Food packers and solar-cell makers need to lift light products off one belt and set them down on another, all day, above lines that are hosed down after each shift. They buy through system integrators, who fit the grippers, tune the line and keep the spares. We want a ceiling-mounted four-axis delta robot for them: three arms move the tool, and a fourth axis turns it. It is a premium product. We expect to build 300 a year.

The integrator hangs it from a frame that is open in the middle, and plugs in supply, signals and 6 mm air from above. Gripper signals and air must be on offer under the body. The leads that flex should be changed without opening the body. If the tool hits a crate, the robot should be back at work without new parts. The arms must not drop when power is cut. Rooms reach 40 °C, and washing is with water and near-neutral detergent.

| Need | Target or limit |
|---|---|
| Payload, gripper included | 3 kg |
| Work volume | 800 mm across, at least 180 mm high |
| Rate with 3 kg: 25 mm up, 305 across, 25 down, and back | 150 cycles a minute |
| Turn of the tool | 90° within one transfer; at least 180° either way |
| Repeatability | 0.2 mm |
| Mass | 110 kg at most |
| Fixed body | within a 720 mm circle |
| Sealing | IP67 |
| Supply from the controller | three-phase 200 V, 1.5 kVA |
| Tool face | ISO 9409-1-31.5-4-M5 |
| Ceiling frame | three pads at 120°; on each, two M12 screws 64 mm apart on a line 305 mm from the centre; a 10 mm dowel midway on two pads |

## Design

**What a 0.4 s cycle asks**

At 150 cycles a minute each transfer has 0.2 s, of which about 0.184 s is left for the 305 mm across. With a smooth (cycloidal) motion the peak is 2π × 0.305 / 0.184² = 57 m/s². On 3 kg that is 170 N at the tool face. A 90° turn in the same time needs 2π × 1.57 / 0.184² = 292 rad/s².

**Reaching 800 mm with short arms**

The shoulders sit 135 mm from the centre and the lower balls 62 mm from the tool's axis. At the far rim an arm must span 400 + 135 - 62 = 473 mm sideways. I place the volume 440 to 640 mm under the shoulders, measured to the lower balls. The longest span is then √(473² + 640²) = 796 mm, against 230 + 605 = 835 mm of arm and rod.

- Rods of 540 mm give 770 mm in all. From the same top, even a volume only 180 mm high, down to 620 mm, needs 780 mm.
- Arms of 300 mm with 535 mm rods have the same total, but raise the load's torque by 300/230, or 30 %. The motors have no such reserve.

The shoulders travel from 46° up to 98° down. Polyurethane buffers meet the arms at 48° and 100°, the lower one 8.5° before two arms can reach the linkage's dead point.

Low at the rim the linkage multiplies a side force sixfold. The controller therefore keeps every rod under 620 N, and slows the robot there.

**Folding a drive into the body**

A motor in line with its reducer would end 138 + 165 = 303 mm from the arm's plane. That point lies 330 mm out along a ceiling pad's axis, beyond the mounting screws at 305 mm, so the drive could not be lowered in from above. The motor therefore lies above the reducer and parallel to it, and two toothed belts join them.

| Shoulder | Needed | Given |
|---|---|---|
| Mean torque, 150 a minute with 3 kg | about 70 N m (estimate, to be tested) | 3.18 × 25 × 0.9 = 71.5 N m |
| Reducer, peak | 180 N m | 200 N m |
| Pull on both belts | 180 / (20 × 0.9) / 0.0239 m = 420 N | 2 × 336 = 672 N |
| Brake at the arm | 5.8 kg × 9.81 × 0.23 m = 13 N m, and a few more where the rods lean | 3.2 × 25 = 80 N m |

The ratio of 25 is 30/24 in the belts and 20 in the planetary reducer. At 1,000°/s the motor turns at 4,170 rpm, above its rated 3,000, so its top speed must be confirmed on ordering, with its peak torque of 8 N m. So must the reducer's crossed-roller bearing: two rods at 620 N, swung 41° aside at the arm's end, tilt it with 1,240 × sin 41° × 0.23 = 187 N m, and their 73.5 mm of overhang adds up to 69 N m.

If a lone belt broke, nothing would hold its arm above whoever cleans the line. Two belts of 12 mm therefore run side by side on pulleys that would take one of 25 mm. That one would carry 700 N; the two carry 700 × 24/25 = 672 N together, and either alone 336 N, twice the 80 / 20 / 0.0239 m = 167 N at which the brake slips. Both are cut from one sleeve, so that they share the pull. Alone in work, though, one would see up to 420 N, over its 336 N, and could follow the first unnoticed. Wider belts, or a sensor that stops the robot when one tears, must therefore be worked out before release. How long one lasts alone has to be tested too, since that sets how often the belts are looked at.

A 12 mm plate carries reducer and motor. A cradle cast in one with it braces it down both sides of the reducer.

**Keeping the wash out of the shoulders**

A two-lipped seal runs on the reducer's stainless output. Round it an O-ring must seal the drive to the body, but the next lobe keeps a boring bar from that opening. So the opening stays as cast, at 106 mm. The O-ring seals in a turned sleeve of 100 mm outside diameter, and the 3 mm gap round it is filled with elastic sealant. The dowelled drive holds the sleeve true meanwhile.

The lid's lip lies on top of the rim and sheds water over its edge. A membrane vent lets the body breathe when cold water chills it.

**Joints that part in a crash**

Each arm carries two rods on 16 mm balls. Closed ball joints would pass a crash on to rods and arms. Half sockets, drawn together by a 60 N spring near each end of the pair, come off and are set back by hand. The acetal liners run dry.

The rods are carbon tubes, 12 mm outside and 8 mm inside. They buckle at π² × 200,000 × 817 / 605² = 4,400 N, seven times the limit.

**Turning the tool**

A telescopic shaft from the body would have to stretch from about 490 to 800 mm and lean 39°, with a sliding spline above open food. A motor and reducer on the platform add 0.62 kg, or 35 N at full acceleration. I accept that. The wrist gives 0.32 × 15 × 0.9 = 4.3 N m, and 12 N m at peak, enough to turn 12 / 292 = 0.04 kg m² through 90° in one transfer. If it turns in every transfer, the mean torque allows half of that.

**Pieces at 300 a year**

| Piece | Material | Process and what it asks |
|---|---|---|
| Base | cast iron | sand cast over one core; draft, 8 mm walls, milled pads |
| Upper arm, drive casing | aluminium A356 | sand cast, milled; the arm is hollow |
| Lid and its plates | aluminium 5052 | laser cut, drilled, the lid's lip milled; blind threads |
| Motor housing, shield, cover; seal carrier and sleeve | aluminium 6061 | turned |
| Platform, wrist housing, rod sockets | aluminium 6061 | turned, milled; anodising isn't in the model yet |
| Motor and wrist shafts | steel C45 | turned, seats ground |
| Ball studs, tool flange | stainless 303 | turned |
| Liners, yoke bushes | acetal | moulded; the ball's seat is bored afterwards |
| Yokes | stainless 304 | laser cut, bent |

A welded body would need formed shells and long ground seams for its three rounded lobes. An aluminium casting would be lighter, but the mass limit allows the iron, which is about 1.5 times as stiff at the same wall. Stators, rotors, reducers, brakes, belts, bearings, seals, tubes and connectors are bought.

**Leads that flex**

Two wrist cables, 5 and 4.5 mm thick, plug in under the body. They follow one arm and one rod in cushioned ties, and enter the wrist through clamping glands. Both can be changed with the body closed. Air and gripper signals end at fittings beside them.

**Building and opening it**

1. Build each drive on the bench and tension its two belts with the screw above the motor.
2. Lower it in, slide its nose into the opening, dowel and bolt it, and seal the sleeve from outside.
3. Wire and close the lid, then fit the buffers.
4. Bolt on each arm with seven M6 screws, swinging it to bring each screw clear of the next lobe, and cap its hub.
5. Build the wrist, set the rods on their balls and hook in the springs.

Gauges at the shoulders and wrist set the encoder zeros.

**Check against the brief**

| Target | Verdict |
|---|---|
| 3 kg payload | met near the tool face, with reduced acceleration low at the rim; a load that hangs far below the face is to be tested |
| 800 mm across, 180 mm high | met: 800 by 200 mm |
| 150 a minute with 3 kg | missed low at the rim; to be tested in the middle 580 mm, where full acceleration is allowed at every height |
| Tool turn | met: ±360°; 90° in a single transfer up to 0.04 kg m², in every transfer up to 0.02 |
| Repeatability 0.2 mm | to be tested |
| 110 kg | met: 95 kg |
| 720 mm circle | met: 650 mm over the lugs |
| IP67 | to be tested |
| 200 V, 1.5 kVA | voltage met; mean power, held down by the amplifiers, to be tested |
| Tool face and ceiling frame | met: four M5 on 31.5 mm; M12 pairs 64 mm apart at 305 mm, 10 mm dowels on two pads; the gripper's spigot may enter 4 mm |
| Crash without new parts | to be tested |
| Arms held without power | met: 80 N m against 13 and a few more, also with one of an arm's two belts torn; the brakes sit on the motors, so nothing holds the arm if both are, which stays open |
| Leads changed with the body closed | met; the wrist's cap has to come off |
| Supply, signals and air from above | met: keyed sockets and a 6 mm union on the lid |
| Signals and air under the body | met: a 19-pole socket and a 6 mm union |
| 40 °C rooms, daily washing | to be tested |
| Cost | not costed |

Weak spots, all still open:

- At the lowest rim only 33 % of full acceleration is left, which means about 150 × √0.33 = 86 cycles a minute. I ask the buyer whether full rate in the middle 580 mm is enough; if not, a longer linkage has to be worked out, and longer arms would need stronger motors.
- The mean shoulder torque has almost no margin. If the test shows more than 71.5 N m, the motors must be stronger. Lighter loads can run faster only until the motors' mean torque is used up.
- The shoulder encoders sit on the brakes, which I expect to reach up to 114 °C, so their parts must be rated for 125 °C.
- The wrist has no brake, so the tool can turn freely without power. I ask the buyer whether it may; if not, a brake must be added.
- The outside cables wear and need cleaning round their ties; their life has to be tested.
- Chipped paint bares iron, which can rust above open food. The paint must stand knocks and washing in a test, or the base needs another metal.

Open points, not yet in the model that follows:

- The rate low at the rim: the release waits for the buyer's answer.
- Wider belts or a sensor for a torn one.
- Anodising of the platform, wrist housing and rod sockets.

design.py (build123d, millimetres) builds the pieces and their assembly, and ends with product, the parts list, where each made piece names the folder of its shop programs. Part 1 of 3:

FILE: design.py
"""Ceiling-mounted four-axis delta robot for washdown picking: 3 kg payload, 800 mm work circle."""

import math
from functools import cache

from build123d import *


# Axes. An arm's own frame has x outward, y along its shoulder and z up from the base's top face.
ARM_ANGLES = (180, 300, 60)
SHOULDER_R, SHOULDER_Z = 135, -195
ARM_L, ROD_L, PLATFORM_R, BALL_Y = 230, 605, 62, 44
# The controller keeps the platform in the work volume, 800 across and from 440 to 640 under the shoulders.
# There the shoulders run from -45.8 to 97.5 degrees, down being positive, and the rods swing 41 degrees to each side.
# Low at the rim the linkage multiplies a side force sixfold, so the controller also keeps every rod under 620 N. With 3 kg that leaves the
# full 57 m/s2 in the middle 580 at every height, and at the rim 75 % of it at a depth of 560, 58 % at 600 and 33 % at 640.
# Buffers end the travel at both ends, the lower one 8.5 degrees before two arms can reach the linkage's dead point.
WORK_R, SHOULDER_RANGE, STOP_ANGLE, REST_ANGLE = 400, [-46, 98], -48, 100
PICK_LIFT = 80
ROD_LEAN = math.degrees(math.asin((SHOULDER_R + ARM_L - PLATFORM_R) / ROD_L))
PLATFORM_Z = SHOULDER_Z - ROD_L * math.cos(math.radians(ROD_LEAN))

# Shop sizes
DRAFT, EDGE, SLIP, BEARING_FIT, BOND_GAP = 1.5, 0.5, 0.04, 0.006, 0.1
PRESS = {6: 0.02, 10: 0.02, 12: 0.02, 22: 0.03, 80: 0.09}  # interference, by diameter
PITCH = {3: 0.5, 4: 0.7, 5: 0.8, 6: 1, 8: 1.25, 12: 1.75}
CLEAR = {3: 3.4, 4: 4.5, 5: 5.5, 6: 6.6, 8: 9}
FINE_PITCH, GLAND_PITCH = 1.5, 1
RING_GROOVE = {1.5: 2, 2: 2.65, 5: 6.6}  # width, by the O-ring's cord
FACE_GROOVE_DEPTH = 1.15
STOCK, PAD_H = 2, 1.5
# The dowels of hub and tool flange are h8. Each is pressed into a blind seat in its own piece, on an anvil, and slides into the reducer's H7 hole
DOWEL_PRESS, DOWEL_LEAD_IN = 0.03, 0.3

# Base
BASE_H, BOWL_R, BOWL_TAPER, BASE_EDGE = 275, 290, 3, 22
KNEE_Z, KNEE_ANGLE, KNEE_R, FOOT_R = -202, 33, 60, 40
WALL = 8
FACE_Y, LOBE_X, LOBE_BACK_Y, LOBE_BACK_ANGLE = -42, 48, -168, 42
LOBE_CORNER_R, LOBE_BACK_R, COVE_R = 34, 70, 12
CHEEK_X, CHEEK_ANGLE, CHEEK_R, RIM_BEND_R = 222, 28, 50, 30  # a lobe's face turns away from the rods before it meets the bowl
ROOF_Z, ROOF_R, ROOF_ANGLE, ROOF_BLEND_R = -143, 118, 21, 50
SLOT_X, SLOT_Y, SLOT_FOOT_X, SLOT_ANGLE = 196, 84, 117, 52
SLOT_KNEE_R, SLOT_CORNER_R, SLOT_EDGE_R = 70, 30, 32
BAND_H, BAND_OUT = 41, 8
LUG_ANGLE, LUG_R, LUG_W, LUG_COVE_R, LUG_FOOT_Z = 60, 325, 108, 26, -80
LEDGE_OUT, LEDGE_H, LEDGE_Y = 21, 14, (88, 130)
MOUNT_R, MOUNT_Y, MOUNT_DEPTH, MOUNT_DOWEL = 305, 32, 24, 10
FLANGE_W, FLANGE_Z, LID_THREAD_DEPTH = 20, -22, 12
OPENING_D, OPENING_L = 106, 14  # cored
STEPS, STEP_Y = ((33, 55, -64, 60), (187, 290, -44, 28)), -114  # from x, to x, to y, depth
STEP_PADS, PAD_Y = ((34, 55), (187, 215)), (-113, -66)
FLOOR_SOCKETS, FLOOR_THREAD, FLOOR_PLUG_L, FLOOR_AIR, FLOOR_USER = ((28, 0), (28, 34)), 16, 46, (-26, 12), (-6, -20)
BOSS_H, BOSS_RIM, BOSS_TAPER = 3, 5, 10  # the milled bosses under the roof
STOP_D, STOP_H, STOP_THREAD, STOP_STUD_L, STOP_DEPTH = 30, 15, 6, 8, 9
# The upper buffer stands in a cast dish on the slot's slope. It meets a milled pad on the arm 3.3 past the end of the range, give or take the casting's 1.5.
# It takes an overrun's 20 J in 6 mm, 3 degrees, and arm and socket are then still 4 clear of the base.
STOP_LEVER, STOP_PAD_Y, STOP_DISH = 110, 42, (34, 6, 55)  # the dish's floor, height and slant
REST_X = 80  # the lower buffer's boss
BASE_EARTH, LID_EARTH, EARTH_DEPTH, LUG_T = (232, -80), (45, -105), 6.3, 0.8
DOWEL_BORE = 6  # H7

# Lid and its plates. The ceiling frame carries the three lugs and is open between them, so plugs and belts are reached from above.
# The lid's lip lies on top of the rim and sheds wash water over its edge; lid and plates stand inside the frame's opening.
# All threads are blind and all heads sealed
LID_T, LID_LIP, LID_PLAY, GASKET_T, GASKET_FITTED, LID_SCREW_IN, LID_SINK_D = 10, 5, 2, 2, 1.6, 12, 13.5
LID_SCREW_ANGLES, SEAL_WASHER_T = (23, 43, 63, 83, 103), 2
PLATE_SIZE, PLATE_X, PLATE_T, PLATE_RIM = (170, 124), 20, 8, 16
COVER_SIZE, COVER_X, COVER_T, COVER_RIM = (60, 88), -105, 8, 12
SEAL_T, SEAL_FITTED, BLIND_DEPTH, BLIND_SPARE = 1, 0.8, 6.3, 2
SOCKETS = {"power": (32, (36, 0)), "encoder": (25, (-4, 24)), "user": (20, (-4, -22)), "air": (12, (-30, 0)), "vent": (12, (70, 26))}
BATTERY_SIZE, BATTERY_SCREW_Y, BATTERY_EAR_T, BATTERY_DEPTH = (30, 60, 18), 25, 4, 4.8

# Shoulder drive, with z along the shoulder axis into the lobe and y up
OUTPUT_Z, OUTPUT_D, OUTPUT_PCD, OUTPUT_PILOT = 37, 63, 50, 31.5  # ISO 9409-1-50-7-M6
OUTPUT_TURN = 200  # the dowel takes the one place that no swing of the arm brings clear of the next lobe
NOSE_Z, NOSE_D, NOSE_BORE, NOSE_RING, NOSE_RING_Z, NOSE_SHOULDER_D = (41, 66), 95.9, 80, (88, 5), 48, 102
# The next lobe keeps a boring bar from the opening. So the O-ring seals in a turned sleeve, which goes in on the nose and is held true by the
# dowelled drive. A foam ring is then pushed into the gap, up to the sleeve's collar, and the gap is gunned full of sealant
SEAT_D, SEAT_BORE, SEAT_Z, SEAT_COLLAR_D, SEAT_LEAD_IN = 100, 96, (43, 62), 103, (4, 20)
DAM_Z, DAM_T = (51, 56), 4.3
LIP_W, REDUCER_D, REDUCER_FLANGE_D, REDUCER_PCD, REDUCER_RATIO = 8, 100, 118, 106, 20
CASING_Z, CASING_T, CASING_R, CASING_FRONT = 126, 12, 63, 64
# A cradle runs from the casing's trough down both sides of the reducer, and takes the arm's overhung load off the plate. It passes behind the base's step
CRADLE_X, CRADLE_TOE_Y, CRADLE_KNEE_Y, CRADLE_TOP, CASING_WAIST_Y = 69, -10, 22, (31, 84), 67
CRADLE_SLOPE = ((70, CASING_FRONT), (60, 92), (CRADLE_TOE_Y, CASING_Z))
CRADLE_BORE, CRADLE_CORNER_R, CRADLE_COVE_R, CRADLE_BEND_R = REDUCER_FLANGE_D + 4, 1.5, 8, 20
FOOT_Y, FOOT_T, FOOT_X, FOOT_HOLE_X, FOOT_HOLE_Z = 88, 16, (-100, 77), (-89, 65), (76, 104)
BELT_PITCH, BELT_W, BELT_GAP, BELT_T, BELT_LINE, BELT_TEETH = 5, 12, 1, 1.9, 0.57, 80  # two 400-5MGT side by side; either alone holds the arm
MOTOR_TEETH, REDUCER_TEETH = 24, 30
GROOVE_R, GROOVE_DEPTH, GROOVE_FLARE, TOOTH_R = 1.55, 2, 8, 0.5  # 5MGT
PULLEY_Z, PULLEY_W, SHAFT_D, KEY_W, KEY_L = 146, 27, 19, 6, 22  # DIN 6885 A 6 x 6
GUIDE_D, GUIDE_T, RETAINER_T = 46, 2, 3
BELT_CENTRES = BELT_PITCH * (BELT_TEETH - (MOTOR_TEETH + REDUCER_TEETH) / 2) / 2
MOTOR_X, TENSION_TRAVEL = -28, 3
TENSION_Z, TENSION_SEAT, TENSION_SEAT_W, TENSION_DEPTH = 132, 43, 14, 8  # a screw from above draws the motor up by its pilot
MOTOR_Y = round(math.sqrt(BELT_CENTRES**2 - MOTOR_X**2), 1)

# Shoulder motor, 1 kW, with z from its flange to its rear
MOTOR_SQUARE, MOTOR_CORNER_D, MOTOR_PILOT, MOTOR_PILOT_L, MOTOR_PCD, MOTOR_FLANGE_T = 80, 104, 70, 10, 90, 12
MOTOR_D, MOTOR_L, SHIELD_PCD, SHIELD_Z, COVER_BORE, COVER_END = 79, 102, 69, (98, 108, 115), 76, (160, 165)
STATOR_D, STATOR_Z, ROTOR_D, ROTOR_BORE = 62, (20, 92), 35, 22
STATOR_STEP, WINDING_GAP = 1.5, 2  # the shoulder that a stack stops on, and the air between its end turns and any metal
FRONT_BEARING, FRONT_BEARING_Z = (25, 47, 12, 32), -2  # 6005, between a shoulder and a circlip
CIRCLIP_T, CIRCLIP_GROOVE = 1.75, (49.5, 1.85)  # DIN 472 47 x 1.75
REAR_BEARING, REAR_BEARING_Z, REAR_WAVE = (15, 32, 9, 20.4), 101.5, (26.5, 31.4, 0.3, 1.5)  # 6002, floating; its wave washer's bore, diameter, strip and room
BRAKE_D, BRAKE_L, BRAKE_PCD, BRAKE_BORE, BRAKE_SPIGOT = 58, 24, 50, 12, 26  # the spigot centres the brake, and with it the encoder's board
LEAD_HOLE_D, LEAD_HOLE_R = 5, 26
MOTOR_PLUG_Y, PLUG_SPIGOTS, PLUG_FLANGE, PLUG_FLANGE_T, PLUG_SCREW_PITCH = 22, (16, 12), 26, 3, 20
MOTOR_EARTH_R, MOTOR_EARTH_ANGLE = 33.4, 110

# Encoder
BOARD_D, BOARD_T, BOARD_PCD, BOARD_HOLE, SPACER_L = 46, 1.6, 36, 3.2, 8
MAGNET_D, MAGNET_T, MAGNET_GAP = 6, 2.5, 2.2
HOLDER_D, HOLDER_L = 8, 5.5  # brass, so that the steel shaft doesn't short the magnet's field

# Upper arm, in the drive's frame. Rows: x, underside, top, half width, corner radius.
ARM_ROWS = ((8, -38, 43, 31, 17), (38, -26, 43, 30, 19), (70, -17, 42.5, 27, 19), (125, -10, 41, 22, 16), (175, -4, 39, 18, 13), (220, 2, 36, 15, 10))
ARM_WALL = 4.5
HUB_D, HUB_Z, HUB_BORE, HUB_FLOOR, HUB_RING = 91, -34, 70, 12, (58, 1.5)
HUB_DOWEL_D, HUB_DOWEL_L, HUB_DOWEL_SEAT = 6, 16, 9
HUB_PILOT_D, HUB_POSITION = OUTPUT_PILOT - 0.06, 0.03  # play and position let pilot and dowel enter the reducer together
CAP_D, CAP_T, CAP_SPIGOT, CAP_L, CAP_RING, CAP_RING_Z = 84, 3, 74.4, 17, (71, 2), 6.5
CAP_LEAD_IN = (1.5, 30)  # length and angle
FINGERS, FINGER_Z, FINGER_T, FINGER_GAP, CAP_CATCH_Z, PRY_W, PRY_DEPTH = 8, 9, 1.2, 20, 15, 10, 4.2
HEEL_OUTLINE, HEEL_W = ((-20, 22), (-42, 36), (-68, 36), (-68, 23), (-38, 2)), 20  # as it lies against the lower buffer
STOP_PAD_L, STOP_PAD_W, STOP_PAD_RAMP = 26, 16, (13, 6)
TIP_OUTLINE = ((214, 0), (222, -11), (236, -11), (243, -3), (243, 23), (233.5, 36.5), (214, 36.5))
TIP_W, TIP_R, TIP_BLEND, BAR_D, TIP_PLATE, CORE_HOLE_D = 34, 4, 3, 22, (16, 27, 0.8), 12
ARM_TIES, ARM_TIE_TILTS, TIE_MOUNT_D = ((118, 16, -25), (224, 26, -19)), (15, 0), 15

# Ball joints and rods
BALL_D, NECK_D, STUD_HEX, STUD_HEX_Z, STUD_THREAD, STUD_L, STUD_RELIEF = 16, 8.5, 17, (12, 17), 8, 14, 2.5
NECK_BLENDS, BALL_FLAT = (1.5, 3.5), 7  # the neck flares into the hexagon, and sees about 105 MPa at 620 N
SOCKET_D, SHANK_D, SOCKET_L, MOUTH_Y, MOUTH_RAMP_Z = 27, 15, 48, 2.5, 18.5
LINER_D, BALL_PLAY, TUBE_D, TUBE_WALL, TUBE_BORE, TUBE_SEAT = 20, 0.06, 12, 2, 12.2, 34
BARB, BARB_Z, LINER_GROOVE = 0.3, 1.1, (20.8, 1.2)
LINER_LAND, LINER_MOUTH_D, LINER_POLE_D, LINER_SLITS, LINER_SLIT_W, LINER_SLIT_Z = 1.7, 18, 7, 8, 1.5, -6
NOTCH_D, NOTCH_X, NOTCH_DEPTH = 3, 10.6, 4.5  # a pick lifts a worn liner out here
PIVOT_Z, PIN_D, PIN_BORE, PIN_L = 29, 4, 3.98, 28
YOKE_T, YOKE_W, YOKE_INSIDE, YOKE_L, YOKE_BEND_R = 2, 14, 19, 19, 2
BUSH_D, BUSH_BORE, BUSH_FLANGE_D, BUSH_SLIT = 7, 4.2, 11, 1
EYE_W, EYE_T, EYE_L, EYE_HEAD, EYE_PLAY, EYE_GAP, EYE_SEAT_D = 7, 2, 8, (11, 2), 0.3, 2.2, 2.4
# A spring pulls 60 N. Its hooks slide into the open eyes from the side, at 75 N, and it pulls 163 N if a socket is torn over its ball.
SPRING_D, SPRING_WIRE, SPRING_COILS, SPRING_FREE = 12, 2, 13, 39.8
HOOK_Z = 4.3  # the middle of a hook's wire, as it bears in the eye's seat
SPRING_L = 2 * (BALL_Y - YOKE_L + YOKE_T - HOOK_Z)
ROD_TIES, ROD_TIE_TURNS = (98, 183, 360, 531), (15, 20, 5, -10)
POWER_CABLE, SIGNAL_CABLE, TIE_W, SLEEVE_L = 5, 4.5, 4.5, 18

# Platform and wrist, with z up from the plane of the lower balls
WRIST_D, SKIRT_D, SKIRT_Z, BAR_AF, WEB_W = 82, 78, (-24, -13), 16, 40
HOUSING_Z, HOUSING_SPIGOT, HOUSING_BORE, HOUSING_RING, HOUSING_RING_Z = (8.2, 46), 72, 66, (69, 2), 5
GLAND_ANGLE, GLAND_FLAT, GLAND_FLAT_TOP, GLAND_Z, GLAND_Y, GLAND_THREAD = 60, 37.5, 26, 17.5, 7.5, 8
GLAND_AF, GLAND_L, GLAND_STEM_L, GLAND_NUT_Z, GLAND_NUT_THREAD = 11, 11, 4.5, (3.5, 8.5), (9, 0.75)
DOME_D, DOME_Z, DOME_R, DOME_WALL, DOME_THREAD, DOME_RING, DOME_RING_Z = (72, 69), (54, 83), 8, 4, 74, (72, 2), 43.6
RING_D, RING_Z, RING_EDGE_R, RING_PCD, RING_SINK_D, WRIST_LIP = 75, -33, 2, 66, 6.9, (52, 5)
TOOL_D, TOOL_Z, TOOL_PCD, TOOL_PILOT, TOOL_PIN = 40, (-40, -26), 31.5, 20, 5  # ISO 9409-1-31.5-4-M5
SKIRT_RING, TOOL_RING, TOOL_SPIGOT = (57, 1.5), (21, 1.5), 6
TOOL_DOWEL_D, TOOL_DOWEL_L, TOOL_DOWEL_SEAT = 3, 8, 4
ZERO_PIN, ZERO_PIN_R, ZERO_PIN_DEPTH, PIN_ANGLE = 4, 32, 5, 45  # H7; a gauge pinned here and in the tool flange gives the wrist its zero
GEAR_D, GEAR_Z, GEAR_PILOT, GEAR_PCD, GEAR_OUT_D, GEAR_OUT_PCD, GEAR_RATIO = 60, (-17, 2), 44, 53, 28, 12.6, 15
SUN_D, SUN_BORE, SUN_Z = 11.8, 6, (-9, 1.5)
CAN_D, CAN_Z, CAN_FLANGE_T = 46, (10, 61), 3
CAN_SOCKET, CAN_SOCKET_Z, CAN_PLUG_L, CAN_LEAD_D = (5.5, 14, 12), 41, 10, 6
WRIST_STATOR_D, WRIST_STATOR_Z, WRIST_ROTOR_D, WRIST_ROTOR_BORE = 40, (20, 46), 22, 10
WRIST_BEARING, WRIST_BEARING_Z, WRIST_WAVE = (8, 16, 5, 10.6), (5, 52), (12, 15.8, 0.15, 1)  # 688

UP, DOWN = (Align.CENTER, Align.CENTER, Align.MIN), (Align.CENTER, Align.CENTER, Align.MAX)


def tan(angle):
    return math.tan(math.radians(angle))


def polar(radius, angle):
    return radius * math.cos(math.radians(angle)), radius * math.sin(math.radians(angle))


def circle_of(pcd, count, first=0):
    return [polar(pcd / 2, first + 360 * k / count) for k in range(count)]


def threefold(points):
    return [tuple(Vector(*p).rotate(Axis.Z, a))[:2] for a in (0, 120, 240) for p in points]


def level(z):
    return Plane.XY.offset(z)


def spots(points, z, up=True):
    return Locations(*[Pos(x, y, z) * Rot(0 if up else 180, 0, 0) for x, y in points])


def nearest(items, *point):
    return items.sort_by_distance(point)[0]


def creases(part):
    """The edges at which two faces meet at an angle."""
    sides = {}
    for face in part.faces():
        for edge in face.edges():
            sides.setdefault(edge, []).append(face)
    return [e for e, f in sides.items() if len(f) == 2 and f[0].normal_at(e @ 0.5).dot(f[1].normal_at(e @ 0.5)) < 0.995]


def drill(d, depth):
    Cylinder(d / 2, depth, align=DOWN, mode=Mode.SUBTRACT)


def thread_room(d, depth, spare=3):
    """A blind thread, with its core hole so many pitches deeper."""
    return round_piece([(d, -depth, 0), (round(d - PITCH[d], 1), -depth - spare * PITCH[d], 0)], edge=0)


def tap(d, depth, spare=3):
    add(thread_room(d, depth, spare), mode=Mode.SUBTRACT)


def dowel_seat(d, depth):
    """A blind hole that is reamed tight for a dowel, with a lead-in."""
    r = (d - DOWEL_PRESS) / 2
    drill(2 * r, depth)
    Cone(r, r + DOWEL_LEAD_IN, DOWEL_LEAD_IN, align=DOWN, mode=Mode.SUBTRACT)


def face_groove(ring, z):
    """An O-ring's groove in a face that looks toward +z."""
    return round_piece([(ring[0] + 2 * RING_GROOVE[ring[1]], z - FACE_GROOVE_DEPTH, z)], [(ring[0], z - FACE_GROOVE_DEPTH, z)], 0)


def half_section(outside, inside=(), edge=EDGE):
    """Half of a round piece's section, from steps (diameter, from z, to z), with its outer corners chamfered."""
    with BuildSketch() as section:
        for steps, mode in ((outside, Mode.ADD), (inside, Mode.SUBTRACT)):
            for d, z0, z1 in steps:
                with Locations((0, z0)):
                    Rectangle(d / 2, z1 - z0, align=Align.MIN, mode=mode)
        face = section.face()
        corners = [v for v in face.vertices() if v.X > 0
                   and sum(face.is_inside((v.X + a, v.Y + b)) for a in (-0.005, 0.005) for b in (-0.005, 0.005)) == 1
                   and all(e.length > 2.1 * edge for e in face.edges() if e.distance_to(v) < 1e-6)]
        if edge and corners:
            chamfer(corners, edge)
    return Plane.XZ * section.sketch


def round_piece(outside, inside=(), edge=EDGE):
    with BuildPart() as piece:
        revolve(half_section(outside, inside, edge), Axis.Z)
    return piece.part


def gland_steps(d, z0, z1, ring, at):
    """A spigot with an O-ring's groove whose middle is at the given height."""
    half = RING_GROOVE[ring[1]] / 2
    return [(d, z0, at - half), (ring[0], at - half, at + half), (d, at + half, z1)]


# ---------------------------------------------------------------- base

RIM_Y = (FACE_Y, SLOT_Y + 100 * tan(DRAFT))
STEP_Z = SHOULDER_Z + FOOT_Y
EARTH_Z = STEP_Z - 2 * PAD_H
FOOT_SCREWS = [(SHOULDER_R + x, -z) for x in FOOT_HOLE_X for z in FOOT_HOLE_Z]
FOOT_DOWELS = [(SHOULDER_R + x, -sum(FOOT_HOLE_Z) / 2) for x in FOOT_HOLE_X]
MOUNT_HOLES = threefold([tuple(Vector(MOUNT_R, y).rotate(Axis.Z, LUG_ANGLE))[:2] for y in (-MOUNT_Y, MOUNT_Y)])
MOUNT_DOWELS = [polar(MOUNT_R, LUG_ANGLE + a) for a in (0, 120)]
LID_SCREWS = threefold([*(polar(BOWL_R - LID_SCREW_IN, a) for a in LID_SCREW_ANGLES), (SLOT_X - LID_SCREW_IN, sum(RIM_Y) / 2),
                        (SLOT_X + 16, RIM_Y[0] - LID_SCREW_IN), (SLOT_X + 20, RIM_Y[1] + LID_SCREW_IN)])
FLOOR_HOLES = [*((FLOOR_THREAD, at) for at in FLOOR_SOCKETS), (SOCKETS["air"][0], FLOOR_AIR), (SOCKETS["user"][0], FLOOR_USER)]
BOSS_Z = ROOF_Z - BOSS_H
STOP_SEAT = Pos(SHOULDER_R, 0, SHOULDER_Z) * Rot(0, STOP_ANGLE, 0) * Pos(STOP_LEVER, 0, STOP_PAD_Y + STOP_H) * Rot(180, 0, 0)
# A shoulder gets its zero with the arm's milled heel against a gauge block, which takes the buffer's place on this boss and allows for the paint.
REST_SEAT = Pos(REST_X, 0, BOSS_Z) * Rot(180, 0, 0)
BOSSES = [*((STOP_D, at) for at in threefold([(REST_X, 0)])), *((d + 2 * BOSS_RIM, at) for d, at in FLOOR_HOLES)]
OPENING = Pos(SHOULDER_R, FACE_Y + 6, SHOULDER_Z) * Rot(-90, 0, 0)


def rim_outline(out):
    """The plan of the base's rim, moved outward by so much. It follows each lobe's cheek, to let the rod's socket by."""
    back, lobe, side, rim = SLOT_X + out, RIM_Y[0] + out, RIM_Y[1] - out, BOWL_R + out
    bend = Vector(CHEEK_X + out * tan(CHEEK_ANGLE / 2), lobe)
    far = bend + Vector(*polar(BOWL_R / 2, -CHEEK_ANGLE))
    with BuildSketch() as plan:
        Circle(rim)
        with PolarLocations(0, 3):
            Polygon((back, lobe), bend, far, (far.X, side), (back, side), align=None, mode=Mode.SUBTRACT)
        corners = (((back, lobe), max(COVE_R - out, 10)), ((back, side), SLOT_CORNER_R - out), (polar(rim, math.degrees(math.asin(side / rim))), max(BASE_EDGE + out, 11)),
                   (far.normalized() * rim, max(BASE_EDGE + out, 11)), (bend, RIM_BEND_R))
        for corner, radius in corners:
            fillet([nearest(plan.vertices(), *p) for p in threefold([corner])], radius)
    return plan.sketch


@cache
def base_body(inset=0):
    """The three-lobed bowl, standing a little above the top face; with an inset, the room inside it."""
    top, overrun, knee = 20, 92, BOWL_R + KNEE_Z * tan(BOWL_TAPER)
    with BuildPart() as bowl:
        with BuildSketch(Plane.XZ) as profile:
            foot = knee - (BASE_H + KNEE_Z) * tan(KNEE_ANGLE)
            Polygon((-50, -BASE_H), (foot, -BASE_H), (knee, KNEE_Z), (BOWL_R + 60 * tan(BOWL_TAPER), 60), (-50, 60), align=None)
            fillet(nearest(profile.vertices(), foot, -BASE_H), FOOT_R)
            fillet(nearest(profile.vertices(), knee, KNEE_Z), KNEE_R)
            if inset:
                offset(amount=-inset, kind=Kind.INTERSECTION)
            split(bisect_by=Plane.YZ)
        revolve(axis=Axis.Z)
    with BuildPart() as slot:
        with BuildSketch(Plane.XZ.offset(overrun)) as profile:
            bend = (SLOT_X - 1.5, ROOF_Z + (SLOT_X - 1.5 - SLOT_FOOT_X) * tan(SLOT_ANGLE))
            Polygon((SLOT_FOOT_X - 50, ROOF_Z - 50 * tan(SLOT_ANGLE)), (400, ROOF_Z - 50 * tan(SLOT_ANGLE)), (400, 50), (SLOT_X + 1.5, 50), bend, align=None)
            fillet(nearest(profile.vertices(), *bend), SLOT_KNEE_R)
            if inset:
                offset(amount=inset, kind=Kind.INTERSECTION)
        extrude(amount=overrun + SLOT_Y + inset, dir=(0, 1, 0))
        draft(slot.faces().sort_by(Axis.Y)[-1], Plane.XY.offset(-100), DRAFT)
        fillet([e for e in slot.faces().sort_by(Axis.Y)[-1].edges() if e.center().X < SLOT_X + 5 and -200 < e.center().Z < top], SLOT_CORNER_R + inset)
    with BuildPart() as lobe:
        with BuildSketch(Plane.XY.offset(-BASE_H - 20)):
            Polygon((LOBE_X, FACE_Y), (LOBE_X, LOBE_BACK_Y), (LOBE_X + 160, LOBE_BACK_Y - 160 * tan(LOBE_BACK_ANGLE)), (345, -200),
                    (345, FACE_Y - (345 - CHEEK_X) * tan(CHEEK_ANGLE)), (CHEEK_X, FACE_Y), align=None)
            if inset:
                offset(amount=-inset, kind=Kind.INTERSECTION)
        extrude(amount=BASE_H + 20 + top, dir=(0, 0, 1))
        draft(lobe.faces().filter_by(Plane.XY, reverse=True), Plane.XY.offset(SHOULDER_Z), -DRAFT)
        fillet(nearest(lobe.edges(), LOBE_X, FACE_Y, ROOF_Z), LOBE_CORNER_R - inset)
        fillet(nearest(lobe.edges(), LOBE_X, LOBE_BACK_Y, ROOF_Z), LOBE_BACK_R - inset)
        fillet(nearest(lobe.edges(), CHEEK_X, FACE_Y, ROOF_Z), CHEEK_R - inset)
    with BuildPart() as body:
        rim, start = BOWL_R + 20, (ROOF_R - inset * tan(ROOF_ANGLE / 2), ROOF_Z + inset)
        with BuildSketch(Plane.XZ) as profile:
            Polygon((0, start[1]), start, (rim, start[1] + (rim - start[0]) * tan(ROOF_ANGLE)), (rim, top), (0, top), align=None)
            fillet(nearest(profile.vertices(), *start), ROOF_BLEND_R)
        revolve(axis=Axis.Z)
        with PolarLocations(0, 3):
            add(slot.part, mode=Mode.SUBTRACT)
        inner = lambda e: math.hypot((e @ 0.5).X, (e @ 0.5).Y) < rim - 5
        in_lobe = lambda e: any(abs(y + overrun) < 0.1 and x > 0 for x, y in threefold([e @ 0.5]))
        fillet([e for e in creases(body.part) if inner(e) and (e @ 0.5).Z < -BAND_H and not in_lobe(e)], SLOT_EDGE_R - inset)
        with PolarLocations(0, 3):
            add(lobe.part)
        fillet([e for e in creases(body.part) if inner(e) and -BASE_H < (e @ 0.5).Z < top - 1], COVE_R + inset)
        add(bowl.part, mode=Mode.INTERSECT)
        fillet([e for e in creases(body.part) if (e @ 0.5).Z < top - 1], BASE_EDGE - inset)
    return body.part


@cache
def base_outside(stock=0):
    """The bowl with its band, lugs, ledge and bosses, and so much machining stock on the top and the bosses."""
    lean = BAND_H * tan(DRAFT)
    with BuildSketch() as lugs:
        with PolarLocations(0, 3, LUG_ANGLE):
            Rectangle(LUG_R + 1, LUG_W - 2 * lean, align=(Align.MIN, Align.CENTER))
        Circle(LUG_R - lean, mode=Mode.INTERSECT)
    with BuildSketch(level(-BAND_H)) as plan:
        add([rim_outline(BAND_OUT - lean), lugs.sketch])
        for radius, blend in ((LUG_R, 5), (BOWL_R + BAND_OUT, 14)):
            corners = threefold([polar(radius, LUG_ANGLE + side * math.degrees(math.asin(LUG_W / 2 / radius))) for side in (1, -1)])
            fillet([nearest(plan.vertices(), *p) for p in corners], blend)
    with BuildPart() as band:
        extrude(plan.sketch, BAND_H + stock, dir=(0, 0, 1))
        draft(band.faces().filter_by(Plane.XY, reverse=True), level(-BAND_H), -DRAFT)
        fillet(band.faces().sort_by(Axis.Z)[0].edges(), 4)
    with BuildPart() as gusset:
        with BuildSketch(Plane.XZ) as profile:
            root = (BOWL_R + 1, -BAND_H - 3)
            Polygon((BOWL_R - 25, LUG_FOOT_Z), (BOWL_R - 5.5, LUG_FOOT_Z), root, (LUG_R - 5, 0.5 - BAND_H), (LUG_R - 5, -BAND_H / 2), (BOWL_R - 25, -BAND_H / 2), align=None)
            fillet(nearest(profile.vertices(), *root), LUG_COVE_R)
        revolve(axis=Axis.Z, revolution_arc=40)
        with BuildSketch(Plane.XZ.rotated((0, 0, 110))):
            Trapezoid(LUG_W - 8, 100, 90 - 2 * DRAFT, rotation=180, align=(Align.CENTER, Align.MIN))
        extrude(amount=LUG_R + 10, both=True, mode=Mode.INTERSECT)
    with BuildPart() as ledge:
        with BuildSketch(level(-LEDGE_H)) as plan:
            Circle(BOWL_R + LEDGE_OUT)
            with Locations((BOWL_R - 40, LEDGE_Y[0])):
                Rectangle(100, LEDGE_Y[1] - LEDGE_Y[0], align=Align.MIN, mode=Mode.INTERSECT)
            fillet(plan.vertices().sort_by(Axis.X)[-2:], 12)
        extrude(amount=LEDGE_H + stock)
        draft(ledge.faces().filter_by(Plane.XY, reverse=True), Plane.XY, -DRAFT)
        fillet(ledge.faces().sort_by(Axis.Z)[0].edges().sort_by(Axis.X)[1:], 2)
    with BuildPart() as outside:
        add(base_body())
        split(bisect_by=level(-BAND_H / 3), keep=Keep.BOTTOM)
        add(band.part)
        with PolarLocations(0, 3, LUG_ANGLE - 20):
            add(gusset.part)
        add(ledge.part)
        with BuildSketch(level(ROOF_Z + 1)):
            for d, at in BOSSES:
                with Locations(at):
                    Circle(d / 2)
        extrude(amount=-1 - BOSS_H - stock, taper=BOSS_TAPER)
        d, height, slant = STOP_DISH
        with PolarLocations(0, 3):
            with Locations(STOP_SEAT):
                Cone(d / 2, d / 2 + height * tan(slant), height, align=UP, mode=Mode.SUBTRACT)
    return outside.part


@cache
def base_room(stock=0, above=1):
    """The cored room: under the lid's flange, round the drives' steps and out through the shoulder openings"""
    with BuildPart() as bosses:
        for (x0, x1, y1, depth), (left, right) in zip(STEPS, STEP_PADS):
            with BuildSketch(level(STEP_Z - 2 * PAD_H)):
                with Locations((x0, STEP_Y)):
                    RectangleRounded(x1 - x0, y1 - STEP_Y, 8, align=Align.MIN)
            extrude(amount=2 * PAD_H - depth)
            with BuildSketch(level(STEP_Z - 2 * PAD_H)):
                with Locations((left, PAD_Y[0])):
                    RectangleRounded(right - left - 0.5, PAD_Y[1] - PAD_Y[0], 7, align=Align.MIN)
            extrude(amount=2 * PAD_H + stock)
        with Locations(OPENING * Pos(0, 0, -10)):
            Cone(OPENING_D / 2 + 5, OPENING_D / 2 + 14, OPENING_L - 4, align=DOWN)
        with Locations(STOP_SEAT * Pos(0, 0, -2)):
            Cone(6, 24, 14, align=DOWN)
        with Locations(REST_SEAT * Pos(0, 0, -WALL)):
            Cone(7, 12, 9, align=DOWN)
    with BuildPart() as room:
        add(base_body(WALL))
        split(bisect_by=level(FLANGE_Z), keep=Keep.BOTTOM)
        extrude(Pos(0, 0, FLANGE_Z - 1) * rim_outline(-FLANGE_W), 1 - FLANGE_Z + above)
        with PolarLocations(0, 3):
            add(bosses.part, mode=Mode.SUBTRACT)
        with PolarLocations(0, 3):
            with Locations(OPENING):
                Cylinder(OPENING_D / 2, OPENING_L + 10, align=DOWN)
    return room.part


@cache
def make_base():
    with BuildPart() as holes:
        for d, depth, places in ((6, LID_THREAD_DEPTH, spots(LID_SCREWS, 0)), (12, MOUNT_DEPTH, spots(MOUNT_HOLES, 0)), (8, 19, spots(threefold(FOOT_SCREWS), STEP_Z)),
                                 (4, EARTH_DEPTH, spots([BASE_EARTH], EARTH_Z))):
            with places:
                add(thread_room(d, depth))
        with PolarLocations(0, 3):
            with Locations(STOP_SEAT, REST_SEAT):
                add(thread_room(STOP_THREAD, STOP_DEPTH, BLIND_SPARE))
        with spots(MOUNT_DOWELS, 0):
            Cylinder(MOUNT_DOWEL / 2, 16, align=DOWN)
        with spots(threefold(FOOT_DOWELS), STEP_Z):
            Cylinder(DOWEL_BORE / 2, 12, align=DOWN)
        with spots(threefold(FOOT_DOWELS), STEP_Z - 12):
            Cone(0, 2.9, 2.9 / tan(59), align=DOWN)
        for d, at in FLOOR_HOLES:
            with spots([at], BOSS_Z):
                Cylinder(d / 2, BOSS_H + WALL, align=UP)
    with BuildPart() as base:
        add(base_outside())
        add(base_room(), mode=Mode.SUBTRACT)
        add(holes.part, mode=Mode.SUBTRACT)
    return base.part


# ---------------------------------------------------------------- lid, plates and connections

LID_Z = GASKET_FITTED + LID_LIP - LID_T
PLATE_Z = LID_Z + LID_T + SEAL_FITTED
PLATE_SCREWS = [(PLATE_X + i * (PLATE_SIZE[0] - PLATE_RIM) / 6, j * (PLATE_SIZE[1] - PLATE_RIM) / 2)
                for i in (-3, -1, 1, 3) for j in (-1, 0, 1) if j or abs(i) == 3]
COVER_SCREWS = [(COVER_X + i * (COVER_SIZE[0] - COVER_RIM) / 2, j * (COVER_SIZE[1] - COVER_RIM) / 2) for i in (-1, 1) for j in (-1, 1)]
BATTERY_SCREWS = [(COVER_X, -BATTERY_SCREW_Y), (COVER_X, BATTERY_SCREW_Y)]


def window(x, size, rim=0, mode=Mode.ADD):
    with Locations((x, 0)):
        RectangleRounded(size[0] - 2 * rim, size[1] - 2 * rim, 6, mode=mode)


def make_lid():
    with BuildPart() as lid:
        extrude(rim_outline(-FLANGE_W - LID_PLAY), LID_T, dir=(0, 0, 1))
        extrude(level(LID_T - LID_LIP) * rim_outline(0), LID_LIP, dir=(0, 0, 1))
        with BuildSketch():
            window(PLATE_X, PLATE_SIZE, PLATE_RIM)
            window(COVER_X, COVER_SIZE, COVER_RIM)
        extrude(amount=LID_T, mode=Mode.SUBTRACT)
        with spots(LID_SCREWS, LID_T):
            CounterSinkHole(CLEAR[6] / 2, LID_SINK_D / 2, counter_sink_angle=90)
        with spots(PLATE_SCREWS + COVER_SCREWS, LID_T):
            tap(4, BLIND_DEPTH, BLIND_SPARE)
        with spots([LID_EARTH], 0, up=False):
            tap(4, EARTH_DEPTH, BLIND_SPARE)
    return lid.part


def make_lid_gasket():
    with BuildPart() as gasket:
        with BuildSketch():
            add(rim_outline(0))
            add(rim_outline(-FLANGE_W), mode=Mode.SUBTRACT)
            with Locations(*LID_SCREWS):
                Circle(CLEAR[6] / 2, mode=Mode.SUBTRACT)
        extrude(amount=GASKET_T)
    return gasket.part


def frame_gasket(x, size, rim, screws):
    with BuildPart() as gasket:
        with BuildSketch():
            window(x, size)
            window(x, size, rim, Mode.SUBTRACT)
            with Locations(*screws):
                Circle(CLEAR[4] / 2, mode=Mode.SUBTRACT)
        extrude(amount=SEAL_T)
    return gasket.part


def make_plate_gasket():
    return frame_gasket(PLATE_X, PLATE_SIZE, PLATE_RIM, PLATE_SCREWS)


def make_battery_gasket():
    return frame_gasket(COVER_X, COVER_SIZE, COVER_RIM, COVER_SCREWS)


def make_connector_plate():
    """It lifts off on the harness's slack, and passes edgewise through its window when the lid is to come off."""
    with BuildPart() as plate:
        with BuildSketch():
            window(PLATE_X, PLATE_SIZE)
        extrude(amount=PLATE_T)
        with spots(PLATE_SCREWS, PLATE_T):
            drill(CLEAR[4], PLATE_T)
        for d, at in SOCKETS.values():
            with spots([at], PLATE_T):
                drill(d, PLATE_T)
    return plate.part


def make_battery_cover():
    with BuildPart() as cover:
        with BuildSketch():
            window(COVER_X, COVER_SIZE)
        extrude(amount=COVER_T)
        with spots(COVER_SCREWS, COVER_T):
            drill(CLEAR[4], COVER_T)
        with spots(BATTERY_SCREWS, 0, up=False):
            tap(3, BATTERY_DEPTH, BLIND_SPARE)
    return cover.part


def make_battery():
    w, l, h = BATTERY_SIZE
    with BuildPart() as battery:
        Box(w, l, BATTERY_EAR_T, align=DOWN)
        Box(w, 2 * BATTERY_SCREW_Y - 10, h, align=DOWN)
        fillet(battery.edges().filter_by(Axis.Y).group_by(Axis.Z)[0], 6)
        with Locations((0, -BATTERY_SCREW_Y), (0, BATTERY_SCREW_Y)):
            drill(CLEAR[3], BATTERY_EAR_T)
    return battery.part


def make_receptacle(d):
    """A keyed round panel socket with its thread toward -z."""
    with BuildPart() as socket:
        revolve(half_section([(d - 3, -20, -7), (d, -7, 0), (d + 1, 0, 9)], [(d - 4, 4, 9)]), Axis.Z)
        with BuildSketch():
            RegularPolygon((d + 3) / 2, 6, major_radius=False)
        extrude(amount=4)
        with Locations((d / 2 - 2.2, 0, 4)):
            Box(2, 2.5, 4, align=UP)
    return socket.part


def make_air_union():
    """A push-in bulkhead union for 6 mm tube."""
    with BuildPart() as union:
        with BuildSketch():
            RegularPolygon(7.5, 6, major_radius=False)
        extrude(amount=4)
        revolve(half_section([(10, -22, -12), (12, -12, 0), (12, 0, 9)]), Axis.Z)
        Hole(6.1 / 2)
    return union.part


def make_vent():
    """A membrane under its cap lets the base breathe when cold water chills it."""
    with BuildPart() as vent:
        with BuildSketch():
            RegularPolygon(8.5, 6, major_radius=False)
        extrude(amount=4)
        revolve(half_section([(12, -8, 4), (16, 4, 8)], [(7, -8, 3)]), Axis.Z)
    return vent.part


def make_floor_plug():
    """The moulded plug of a wrist cable, as it sits in its socket."""
    nose = FLOOR_THREAD - 4.1
    with BuildPart() as plug:
        revolve(half_section([(nose, 4, 9), (15, 9, 20), (13, 20, 36), (9, 36, FLOOR_PLUG_L)]), Axis.Z)
        with Locations((nose / 2, 0, 4)):
            Box(2.6, 2.7, 4.5, align=UP, mode=Mode.SUBTRACT)
    return plug.part


def make_earth_lug():
    """A ring terminal with its barrel toward +x."""
    with BuildPart() as lug:
        with BuildSketch():
            Circle(4)
            Rectangle(13, 3.6, align=(Align.MIN, Align.CENTER))
            Circle(4.3 / 2, mode=Mode.SUBTRACT)
        extrude(amount=LUG_T)
        with Locations(Pos(7, 0, 2) * Rot(0, 90, 0)):
            Cylinder(1.9, 6, align=UP)
    return lug.part


def make_arm_stop():
    """Its stainless plate is bedded in sealant on the painted seat, which keeps the water from the thread."""
    return round_piece([(STOP_THREAD, -STOP_STUD_L, 0), (STOP_D, 0, STOP_H)], edge=0.6)


# ---------------------------------------------------------------- shoulder drive

CASING_BACK = CASING_Z + CASING_T
REDUCER_SCREWS = circle_of(REDUCER_PCD, 8, 22.5)
MOTOR_FLANGE_SCREWS = circle_of(MOTOR_PCD, 4, 45)
MOTOR_SCREWS = [(MOTOR_X + x, MOTOR_Y + y) for x, y in MOTOR_FLANGE_SCREWS]
OUTPUT_DOWEL, *OUTPUT_SCREWS = circle_of(OUTPUT_PCD, 8, OUTPUT_TURN)
CASING_SCREWS = [(x, z) for x in FOOT_HOLE_X for z in FOOT_HOLE_Z]
CASING_DOWELS = [(x, sum(FOOT_HOLE_Z) / 2) for x in FOOT_HOLE_X]
SPOT_FACE_D, SPOT_FACE_Y = 18, FOOT_Y + FOOT_T - 3
SOLE_R, SOLES = 10, ((FOOT_X[0] - 14, -80), (50, FOOT_X[1] + 14))
TENSIONER = Pos(MOTOR_X, MOTOR_Y + TENSION_SEAT, TENSION_Z) * Rot(-90, 0, 0)
SHAFT_END = PULLEY_Z + PULLEY_W - 0.5
KEY_Z, KEY_DEPTH, KEYWAY_TO = PULLEY_Z + PULLEY_W / 2, 3.5, SHAFT_D / 2 + 2.8

def casing_blank(stock=0):
    """The plate that carries reducer and motor on two pads, the trough on whose two feet it hangs, and the cradle that braces the two."""
    half, top, under = MOTOR_SQUARE / 2 + 4, FOOT_Y + FOOT_T, FOOT_Y - STOCK
    left, right, floor = MOTOR_X - half, MOTOR_X + half, MOTOR_Y - half
    flank, lean = ((CRADLE_X, CRADLE_TOE_Y), (CRADLE_X, CRADLE_KNEE_Y), CRADLE_TOP), (CASING_Z - CASING_FRONT) * tan(DRAFT)
    cheek = (polar(CASING_R - 1, -45), (CRADLE_X, CRADLE_TOE_Y - 3), (CRADLE_X, CASING_WAIST_Y))
    with BuildPart() as plate:
        with BuildSketch(level(CASING_Z + PAD_H)) as outline:
            Polygon(*cheek, (FOOT_X[1] + 1, FOOT_Y - 8), (FOOT_X[1] + 1, top + 4), (right, MOTOR_Y + half + 1), (left, MOTOR_Y + half + 1), (FOOT_X[0] - 1, top + 4),
                    (FOOT_X[0] - 1, FOOT_Y - 5), (-CASING_R - 12, FOOT_Y - 10), *((-x, y) for x, y in reversed(cheek)), align=None)
            fillet(outline.vertices().filter_by(lambda v: v.Y > 1), 6)
            Circle(CASING_R)
        extrude(amount=CASING_T - PAD_H + stock)
        draft(plate.faces().filter_by(Plane.XY, reverse=True), level(CASING_Z), -DRAFT)
    with BuildPart() as pads:
        with BuildSketch(level(CASING_Z + PAD_H)):
            Circle(REDUCER_FLANGE_D / 2 + 1)
            with Locations((MOTOR_X, MOTOR_Y)):
                RectangleRounded(MOTOR_SQUARE, MOTOR_SQUARE, 10)
        extrude(amount=-PAD_H - stock, taper=2 * DRAFT)
    with BuildPart() as blank:
        with BuildSketch(level(CASING_FRONT)) as section:
            Polygon(*flank, *((-x, y) for x, y in reversed(flank)), align=None)
            offset(amount=-lean, kind=Kind.INTERSECTION)
            Circle(CRADLE_BORE / 2 - STOCK, mode=Mode.SUBTRACT)
            Polygon((FOOT_X[0] + 2, under), (left - 8, under), (left + 7, floor - 13), (right + 8, floor - 13), (right + 24, under), (FOOT_X[1] - 2, under),
                    (FOOT_X[1] - 2, top), (right + 1, top), (right + 1, floor + 8), (right - 8, floor - 1), (left + 8, floor - 1), (left - 1, floor + 8),
                    (left - 1, top), (FOOT_X[0] + 2, top), align=None)
            fillet([nearest(section.vertices(), side * CRADLE_TOP[0], floor - 10) for side in (1, -1)], CRADLE_COVE_R)
        extrude(amount=CASING_Z + PAD_H - CASING_FRONT + 1)
        draft(blank.faces().filter_by(Plane.XY, reverse=True), level(CASING_FRONT), -DRAFT)
        with BuildSketch(Plane.YZ) as slope:
            Polygon(*CRADLE_SLOPE, (-CASING_R, CASING_Z), (-CASING_R, CASING_FRONT), align=None)
            fillet(nearest(slope.vertices(), *CRADLE_SLOPE[1]), CRADLE_BEND_R)
        extrude(amount=CRADLE_X + 1, both=True, mode=Mode.SUBTRACT)
        add(plate.part)
        rim = plate.part.faces().sort_by(Axis.Z)[0].outer_wire()
        fillet([e for e in blank.edges() if abs(e.center().Z - CASING_Z - PAD_H) < 0.01 and left - 8 < e.center().X < CRADLE_X and CRADLE_KNEE_Y < e.center().Y < top - 2
                and e.length < MOTOR_SQUARE + 5 and rim.distance_to(e.center()) > 2.1], 2)
        add(pads.part)
    return blank.part


def make_drive_casing():
    with BuildPart() as casing:
        add(casing_blank())
        with BuildSketch(level(CASING_Z)):
            for x0, x1 in SOLES:
                with Locations(((x0 + x1) / 2, FOOT_Y - SOLE_R)):
                    SlotCenterToCenter(x1 - x0, 2 * SOLE_R)
        extrude(amount=CASING_FRONT - CASING_Z, mode=Mode.SUBTRACT)
        with BuildSketch(Plane.XZ) as bore:
            with Locations((0, CASING_FRONT)):
                Rectangle(CRADLE_BORE / 2, CASING_Z - CASING_FRONT, align=Align.MIN)
            fillet(nearest(bore.vertices(), CRADLE_BORE / 2, CASING_Z), CRADLE_CORNER_R)
        revolve(axis=Axis.Z, mode=Mode.SUBTRACT)
        with spots([(0, 0)], CASING_BACK):
            drill(MOTOR_PILOT, CASING_T)
        with spots(REDUCER_SCREWS, CASING_BACK):
            drill(CLEAR[6], CASING_T)
        with BuildSketch(level(CASING_BACK)):  # the motor slides to tension the belts
            with Locations((MOTOR_X, MOTOR_Y)):
                SlotCenterToCenter(TENSION_TRAVEL, MOTOR_PILOT + 0.2, rotation=90)
            with Locations(*MOTOR_SCREWS):
                SlotCenterToCenter(TENSION_TRAVEL, CLEAR[6], rotation=90)
        extrude(amount=-CASING_T, mode=Mode.SUBTRACT)
        with Locations(*[Pos(x, SPOT_FACE_Y, z) * Rot(-90, 0, 0) for x, z in CASING_SCREWS]):
            drill(CLEAR[8], FOOT_T)
            Cylinder(SPOT_FACE_D / 2, 10, align=UP, mode=Mode.SUBTRACT)
        with Locations(*[Pos(x, FOOT_Y + FOOT_T + 4, z) * Rot(-90, 0, 0) for x, z in CASING_DOWELS]):
            drill(6.02, FOOT_T + 4)
        with Locations(TENSIONER):
            Box(TENSION_SEAT_W, 2 * CASING_T, 5, align=UP, mode=Mode.SUBTRACT)
            drill(CLEAR[4], TENSION_SEAT - MOTOR_PILOT / 2)
    return casing.part


def make_seal_carrier():
    z0, z1 = NOSE_Z
    return round_piece([*gland_steps(NOSE_D, z0, z1, NOSE_RING, NOSE_RING_Z), (NOSE_SHOULDER_D, SEAT_Z[1], z1)],
                       [(NOSE_BORE, z0, z0 + LIP_W), (NOSE_BORE - 8, z0, z1), (NOSE_BORE - PRESS[NOSE_BORE], z1 - 10, z1)])


def make_seal_sleeve():
    (z0, z1), (length, angle) = SEAT_Z, SEAT_LEAD_IN
    with BuildPart() as sleeve:
        revolve(half_section([(SEAT_D, z0, z1), (SEAT_COLLAR_D, DAM_Z[1], z1)], [(SEAT_BORE, z0, z1)], 0.3), Axis.Z)
        with Locations((0, 0, z1)):
            Cone(SEAT_BORE / 2, SEAT_BORE / 2 + length * tan(angle), length, align=DOWN, mode=Mode.SUBTRACT)
    return sleeve.part


def make_sleeve_dam():
    return round_piece([(SEAT_D + 2 * DAM_T, *DAM_Z)], [(SEAT_D, *DAM_Z)], 0)


def make_sleeve_resin():
    """It stays elastic, so it follows aluminium and iron through a hot wash, and a knife frees a scored sleeve."""
    return round_piece([(OPENING_D, SEAT_Z[0], DAM_Z[0])], [(SEAT_D, SEAT_Z[0], DAM_Z[0])], 0)


def make_lip_seal(shaft, bore, width):
    """Two lips back to back: the outer one is pressed on by the wash water, the inner one keeps the grease."""
    a, b, web = shaft / 2, bore / 2, width / 2 - 0.6
    with BuildPart() as seal:
        with BuildSketch(Plane.XZ):
            half = [(a - 0.2, 1), (a + 0.5, 0.3), (a + 1.6, 0.3), (a + 2.2, web), (b - 1.5, web), (b - 1.5, 0), (b - 0.4, 0), (b, 0.4)]
            Polygon((a + 1, width / 2), *half, *((r, width - z) for r, z in reversed(half)), align=None)
        revolve(axis=Axis.Z)
    return seal.part


def make_reducer_case():
    with BuildPart() as case:
        revolve(half_section([(NOSE_BORE, NOSE_Z[1] - 9, NOSE_Z[1]), (REDUCER_D, NOSE_Z[1], CASING_Z - 12), (REDUCER_FLANGE_D, CASING_Z - 12, CASING_Z),
                              (MOTOR_PILOT - SLIP, CASING_Z, CASING_BACK)],
                             [(OUTPUT_D + 1, 50, 67), (88, 67, 80), (76, 80, 118), (25.1, 118, CASING_BACK)]), Axis.Z)
        with spots(REDUCER_SCREWS, CASING_Z):
            drill(6, 12)
    return case.part


def make_reducer_bearing(outer):
    """The crossed-roller output bearing."""
    return round_piece([(88 if outer else 74, 67, 80)], [(74.1 if outer else 60, 67, 80)], 0.3)


def make_reducer_output():
    """Output flange and planet carriers, with the planets of both stages."""
    with BuildPart() as output:
        revolve(half_section([(OUTPUT_D, OUTPUT_Z, 67), (60, 67, 82), (68, 82, 85)], [(OUTPUT_PILOT, OUTPUT_Z, OUTPUT_Z + 6)]), Axis.Z)
        revolve(half_section([(68, 99, 103)], [(15, 99, 103)]), Axis.Z)
        for z, turn in ((85, 0), (103, 60)):
            with spots(circle_of(45, 3, turn), z):
                Cylinder(15.2, 14, align=UP)
        with spots(OUTPUT_SCREWS, OUTPUT_Z, up=False):
            tap(6, 15)
        with spots([OUTPUT_DOWEL], OUTPUT_Z, up=False):
            drill(HUB_DOWEL_D, 8)
    return output.part


def keyseat(z):
    with Locations(Pos(0, SHAFT_D / 2 - KEY_DEPTH, z) * Rot(-90, 0, 0)):
        add(make_key(KEY_DEPTH + 1), mode=Mode.SUBTRACT)


def make_key(height=KEY_W):
    with BuildPart() as key:
        with BuildSketch():
            SlotOverall(KEY_L, KEY_W, rotation=90)
        extrude(amount=height)
    return key.part


def make_reducer_input():
    with BuildPart() as shaft:
        revolve(half_section([(14, 86, 119), (25, 119, PULLEY_Z), (SHAFT_D, PULLEY_Z, SHAFT_END)]), Axis.Z)
        keyseat(KEY_Z)
        with spots([(0, 0)], SHAFT_END):
            tap(6, 15)
    return shaft.part


def pulley_d(teeth):
    return round(teeth * BELT_PITCH / math.pi - 2 * BELT_LINE, 2)


def pulley(teeth):
    """A stock pulley. Each groove is round at its root and flares toward the rounded tips."""
    rim, root = pulley_d(teeth) / 2, Vector(*polar(GROOVE_R, 90 + GROOVE_FLARE))
    mouth = root + Vector(*polar(GROOVE_DEPTH, GROOVE_FLARE))
    with BuildPart() as wheel:
        with BuildSketch() as plan:
            Circle(rim)
            with PolarLocations(rim - GROOVE_DEPTH + GROOVE_R, teeth):
                Circle(GROOVE_R, mode=Mode.SUBTRACT)
                Polygon((root.X, -root.Y), (mouth.X, -mouth.Y), (mouth.X, mouth.Y), (root.X, root.Y), align=None, mode=Mode.SUBTRACT)
            fillet(plan.vertices().filter_by(lambda v: math.hypot(v.X, v.Y) > rim - 0.01), TOOTH_R)
        extrude(amount=PULLEY_W)
        revolve(half_section([(GUIDE_D + 4, 0, PULLEY_W)], [(SHAFT_D + 0.02, 0, PULLEY_W)]), Axis.Z, mode=Mode.INTERSECT)
        Box(KEYWAY_TO, KEY_W, PULLEY_W, align=(Align.MIN, Align.CENTER, Align.MIN), mode=Mode.SUBTRACT)
    return wheel.part


def make_motor_pulley():
    return pulley(MOTOR_TEETH)


def make_reducer_pulley():
    return pulley(REDUCER_TEETH)


def make_belt_guide():
    return round_piece([(GUIDE_D, 0, GUIDE_T)], [(SHAFT_D + 0.3, 0, GUIDE_T)], edge=0)


def make_pulley_retainer():
    return round_piece([(GUIDE_D, 0, RETAINER_T)], [(CLEAR[6], 0, RETAINER_T)], edge=0)


def make_belt_pair():
    # Both bands without their teeth. The thin web between them only keeps the pair in one piece here
    both = 2 * BELT_W + BELT_GAP
    with BuildPart() as belt:
        for out, z, width, mode in ((0.3, 0, both, Mode.ADD), (BELT_T, 0, BELT_W, Mode.ADD), (BELT_T, BELT_W + BELT_GAP, BELT_W, Mode.ADD), (0.01, 0, both, Mode.SUBTRACT)):
            big, small = pulley_d(REDUCER_TEETH) / 2 + out, pulley_d(MOTOR_TEETH) / 2 + out
            motor = Vector(MOTOR_X, MOTOR_Y)
            spread = math.degrees(math.acos((big - small) / motor.length))
            a, b = (motor.normalized().rotate(Axis.Z, turn) for turn in (-spread, spread))
            with BuildSketch(level(z)):
                Circle(big)
                with Locations(motor):
                    Circle(small)
                Polygon(a * big, motor + a * small, motor + b * small, b * big, align=None)
            extrude(amount=width, mode=mode)
    return belt.part


# ---------------------------------------------------------------- shoulder motor and encoder

SHIELD_SCREWS, BRAKE_SCREWS, BOARD_SCREWS = circle_of(SHIELD_PCD, 4, 45), circle_of(BRAKE_PCD, 3, 60), circle_of(BOARD_PCD, 3)
BRAKE_END = SHIELD_Z[2] + BRAKE_L
COVER_SCREW_Z, COVER_SCREW_ANGLES = (SHIELD_Z[1] + SHIELD_Z[2]) / 2, (0, 180)
HOLDER_Z = SPACER_L - MAGNET_GAP - HOLDER_L
MOTOR_SHAFT_END = BRAKE_END + HOLDER_Z
LEAD_HOLE, MOTOR_EARTH = (0, LEAD_HOLE_R), polar(MOTOR_EARTH_R, MOTOR_EARTH_ANGLE)
FRONT_SEAT_END, REAR_SEAT_END = FRONT_BEARING_Z + FRONT_BEARING[2], SHIELD_Z[2] + 1
CIRCLIP_Z = (FRONT_BEARING_Z - CIRCLIP_GROOVE[1], FRONT_BEARING_Z)
MOTOR_SEATS = [(FRONT_BEARING[0] + BEARING_FIT, FRONT_BEARING_Z, FRONT_SEAT_END), (ROTOR_BORE + PRESS[ROTOR_BORE], *STATOR_Z),
               (REAR_BEARING[0] + BEARING_FIT, REAR_BEARING_Z, REAR_SEAT_END), (BRAKE_BORE + PRESS[BRAKE_BORE], REAR_SEAT_END, REAR_SEAT_END + 14)]
PLUG_HOLES = [(d, (0, side * MOTOR_PLUG_Y)) for d, side in zip(PLUG_SPIGOTS, (1, -1))]
PLUG_FLANGE_SCREWS = [(i * PLUG_SCREW_PITCH / 2, j * PLUG_SCREW_PITCH / 2) for i in (-1, 1) for j in (-1, 1)]
PLUG_SCREWS = [(x + dx, y + dy) for _, (x, y) in PLUG_HOLES for dx, dy in PLUG_FLANGE_SCREWS]


def radial(radius, angle, z):
    return Rot(0, 0, angle) * Pos(radius, 0, z) * Rot(0, 90, 0)


TENSION_HOLE = radial(MOTOR_PILOT / 2, 90, CASING_Z - TENSION_Z)


def make_motor_housing():
    with BuildPart() as housing:
        revolve(half_section([(MOTOR_PILOT, -MOTOR_PILOT_L, 0), (MOTOR_CORNER_D, 0, MOTOR_FLANGE_T), (MOTOR_D, MOTOR_FLANGE_T, MOTOR_L)],
                             [(FRONT_BEARING[1], -MOTOR_PILOT_L, FRONT_SEAT_END), (FRONT_BEARING[1] - 6, FRONT_SEAT_END, STATOR_Z[0]),
                              (STATOR_D - 2 * STATOR_STEP, FRONT_SEAT_END + 3, STATOR_Z[0]), (STATOR_D + BOND_GAP, STATOR_Z[0], MOTOR_L)]), Axis.Z)
        revolve(half_section([(CIRCLIP_GROOVE[0], *CIRCLIP_Z)], edge=0), Axis.Z, mode=Mode.SUBTRACT)
        Box(MOTOR_SQUARE, MOTOR_SQUARE, 3 * MOTOR_L, mode=Mode.INTERSECT)
        with spots(MOTOR_FLANGE_SCREWS, MOTOR_FLANGE_T):
            drill(6, MOTOR_FLANGE_T)
        with spots(SHIELD_SCREWS, MOTOR_L):
            tap(3, 9)
        with Locations(TENSION_HOLE):
            tap(4, TENSION_DEPTH, BLIND_SPARE)
    return housing.part


def make_motor_shield():
    spigot, step, back = SHIELD_Z
    with BuildPart() as shield:
        revolve(half_section([(STATOR_D + BOND_GAP - SLIP, spigot, MOTOR_L), (MOTOR_D, MOTOR_L, step), (COVER_BORE - 0.1, step, back)],
                             [(REAR_BEARING[1], spigot, REAR_BEARING_Z + REAR_BEARING[2] + REAR_WAVE[3]), (BRAKE_SPIGOT, spigot, back)]), Axis.Z)
        with spots(SHIELD_SCREWS, back):
            drill(CLEAR[3], back - MOTOR_L)
        with spots(BRAKE_SCREWS, back):
            tap(3, 8)
        with spots([MOTOR_EARTH], back):
            tap(4, EARTH_DEPTH)
        with spots([LEAD_HOLE], back):
            drill(LEAD_HOLE_D, back - spigot)
        with Locations(*[radial(COVER_BORE / 2, a, COVER_SCREW_Z) for a in COVER_SCREW_ANGLES]):
            tap(3, 6)
    return shield.part


def make_motor_cover():
    with BuildPart() as cover:
        revolve(half_section([(MOTOR_D, SHIELD_Z[1], COVER_END[1])], [(COVER_BORE, SHIELD_Z[1], COVER_END[0])]), Axis.Z)
        with Locations(*[radial(MOTOR_D / 2, a, COVER_SCREW_Z) for a in COVER_SCREW_ANGLES]):
            drill(CLEAR[3], 3)
        for d, at in PLUG_HOLES:
            with spots([at], COVER_END[1]):
                drill(d, COVER_END[1] - COVER_END[0])
        with spots(PLUG_SCREWS, COVER_END[1]):
            drill(3, COVER_END[1] - COVER_END[0])
    return cover.part
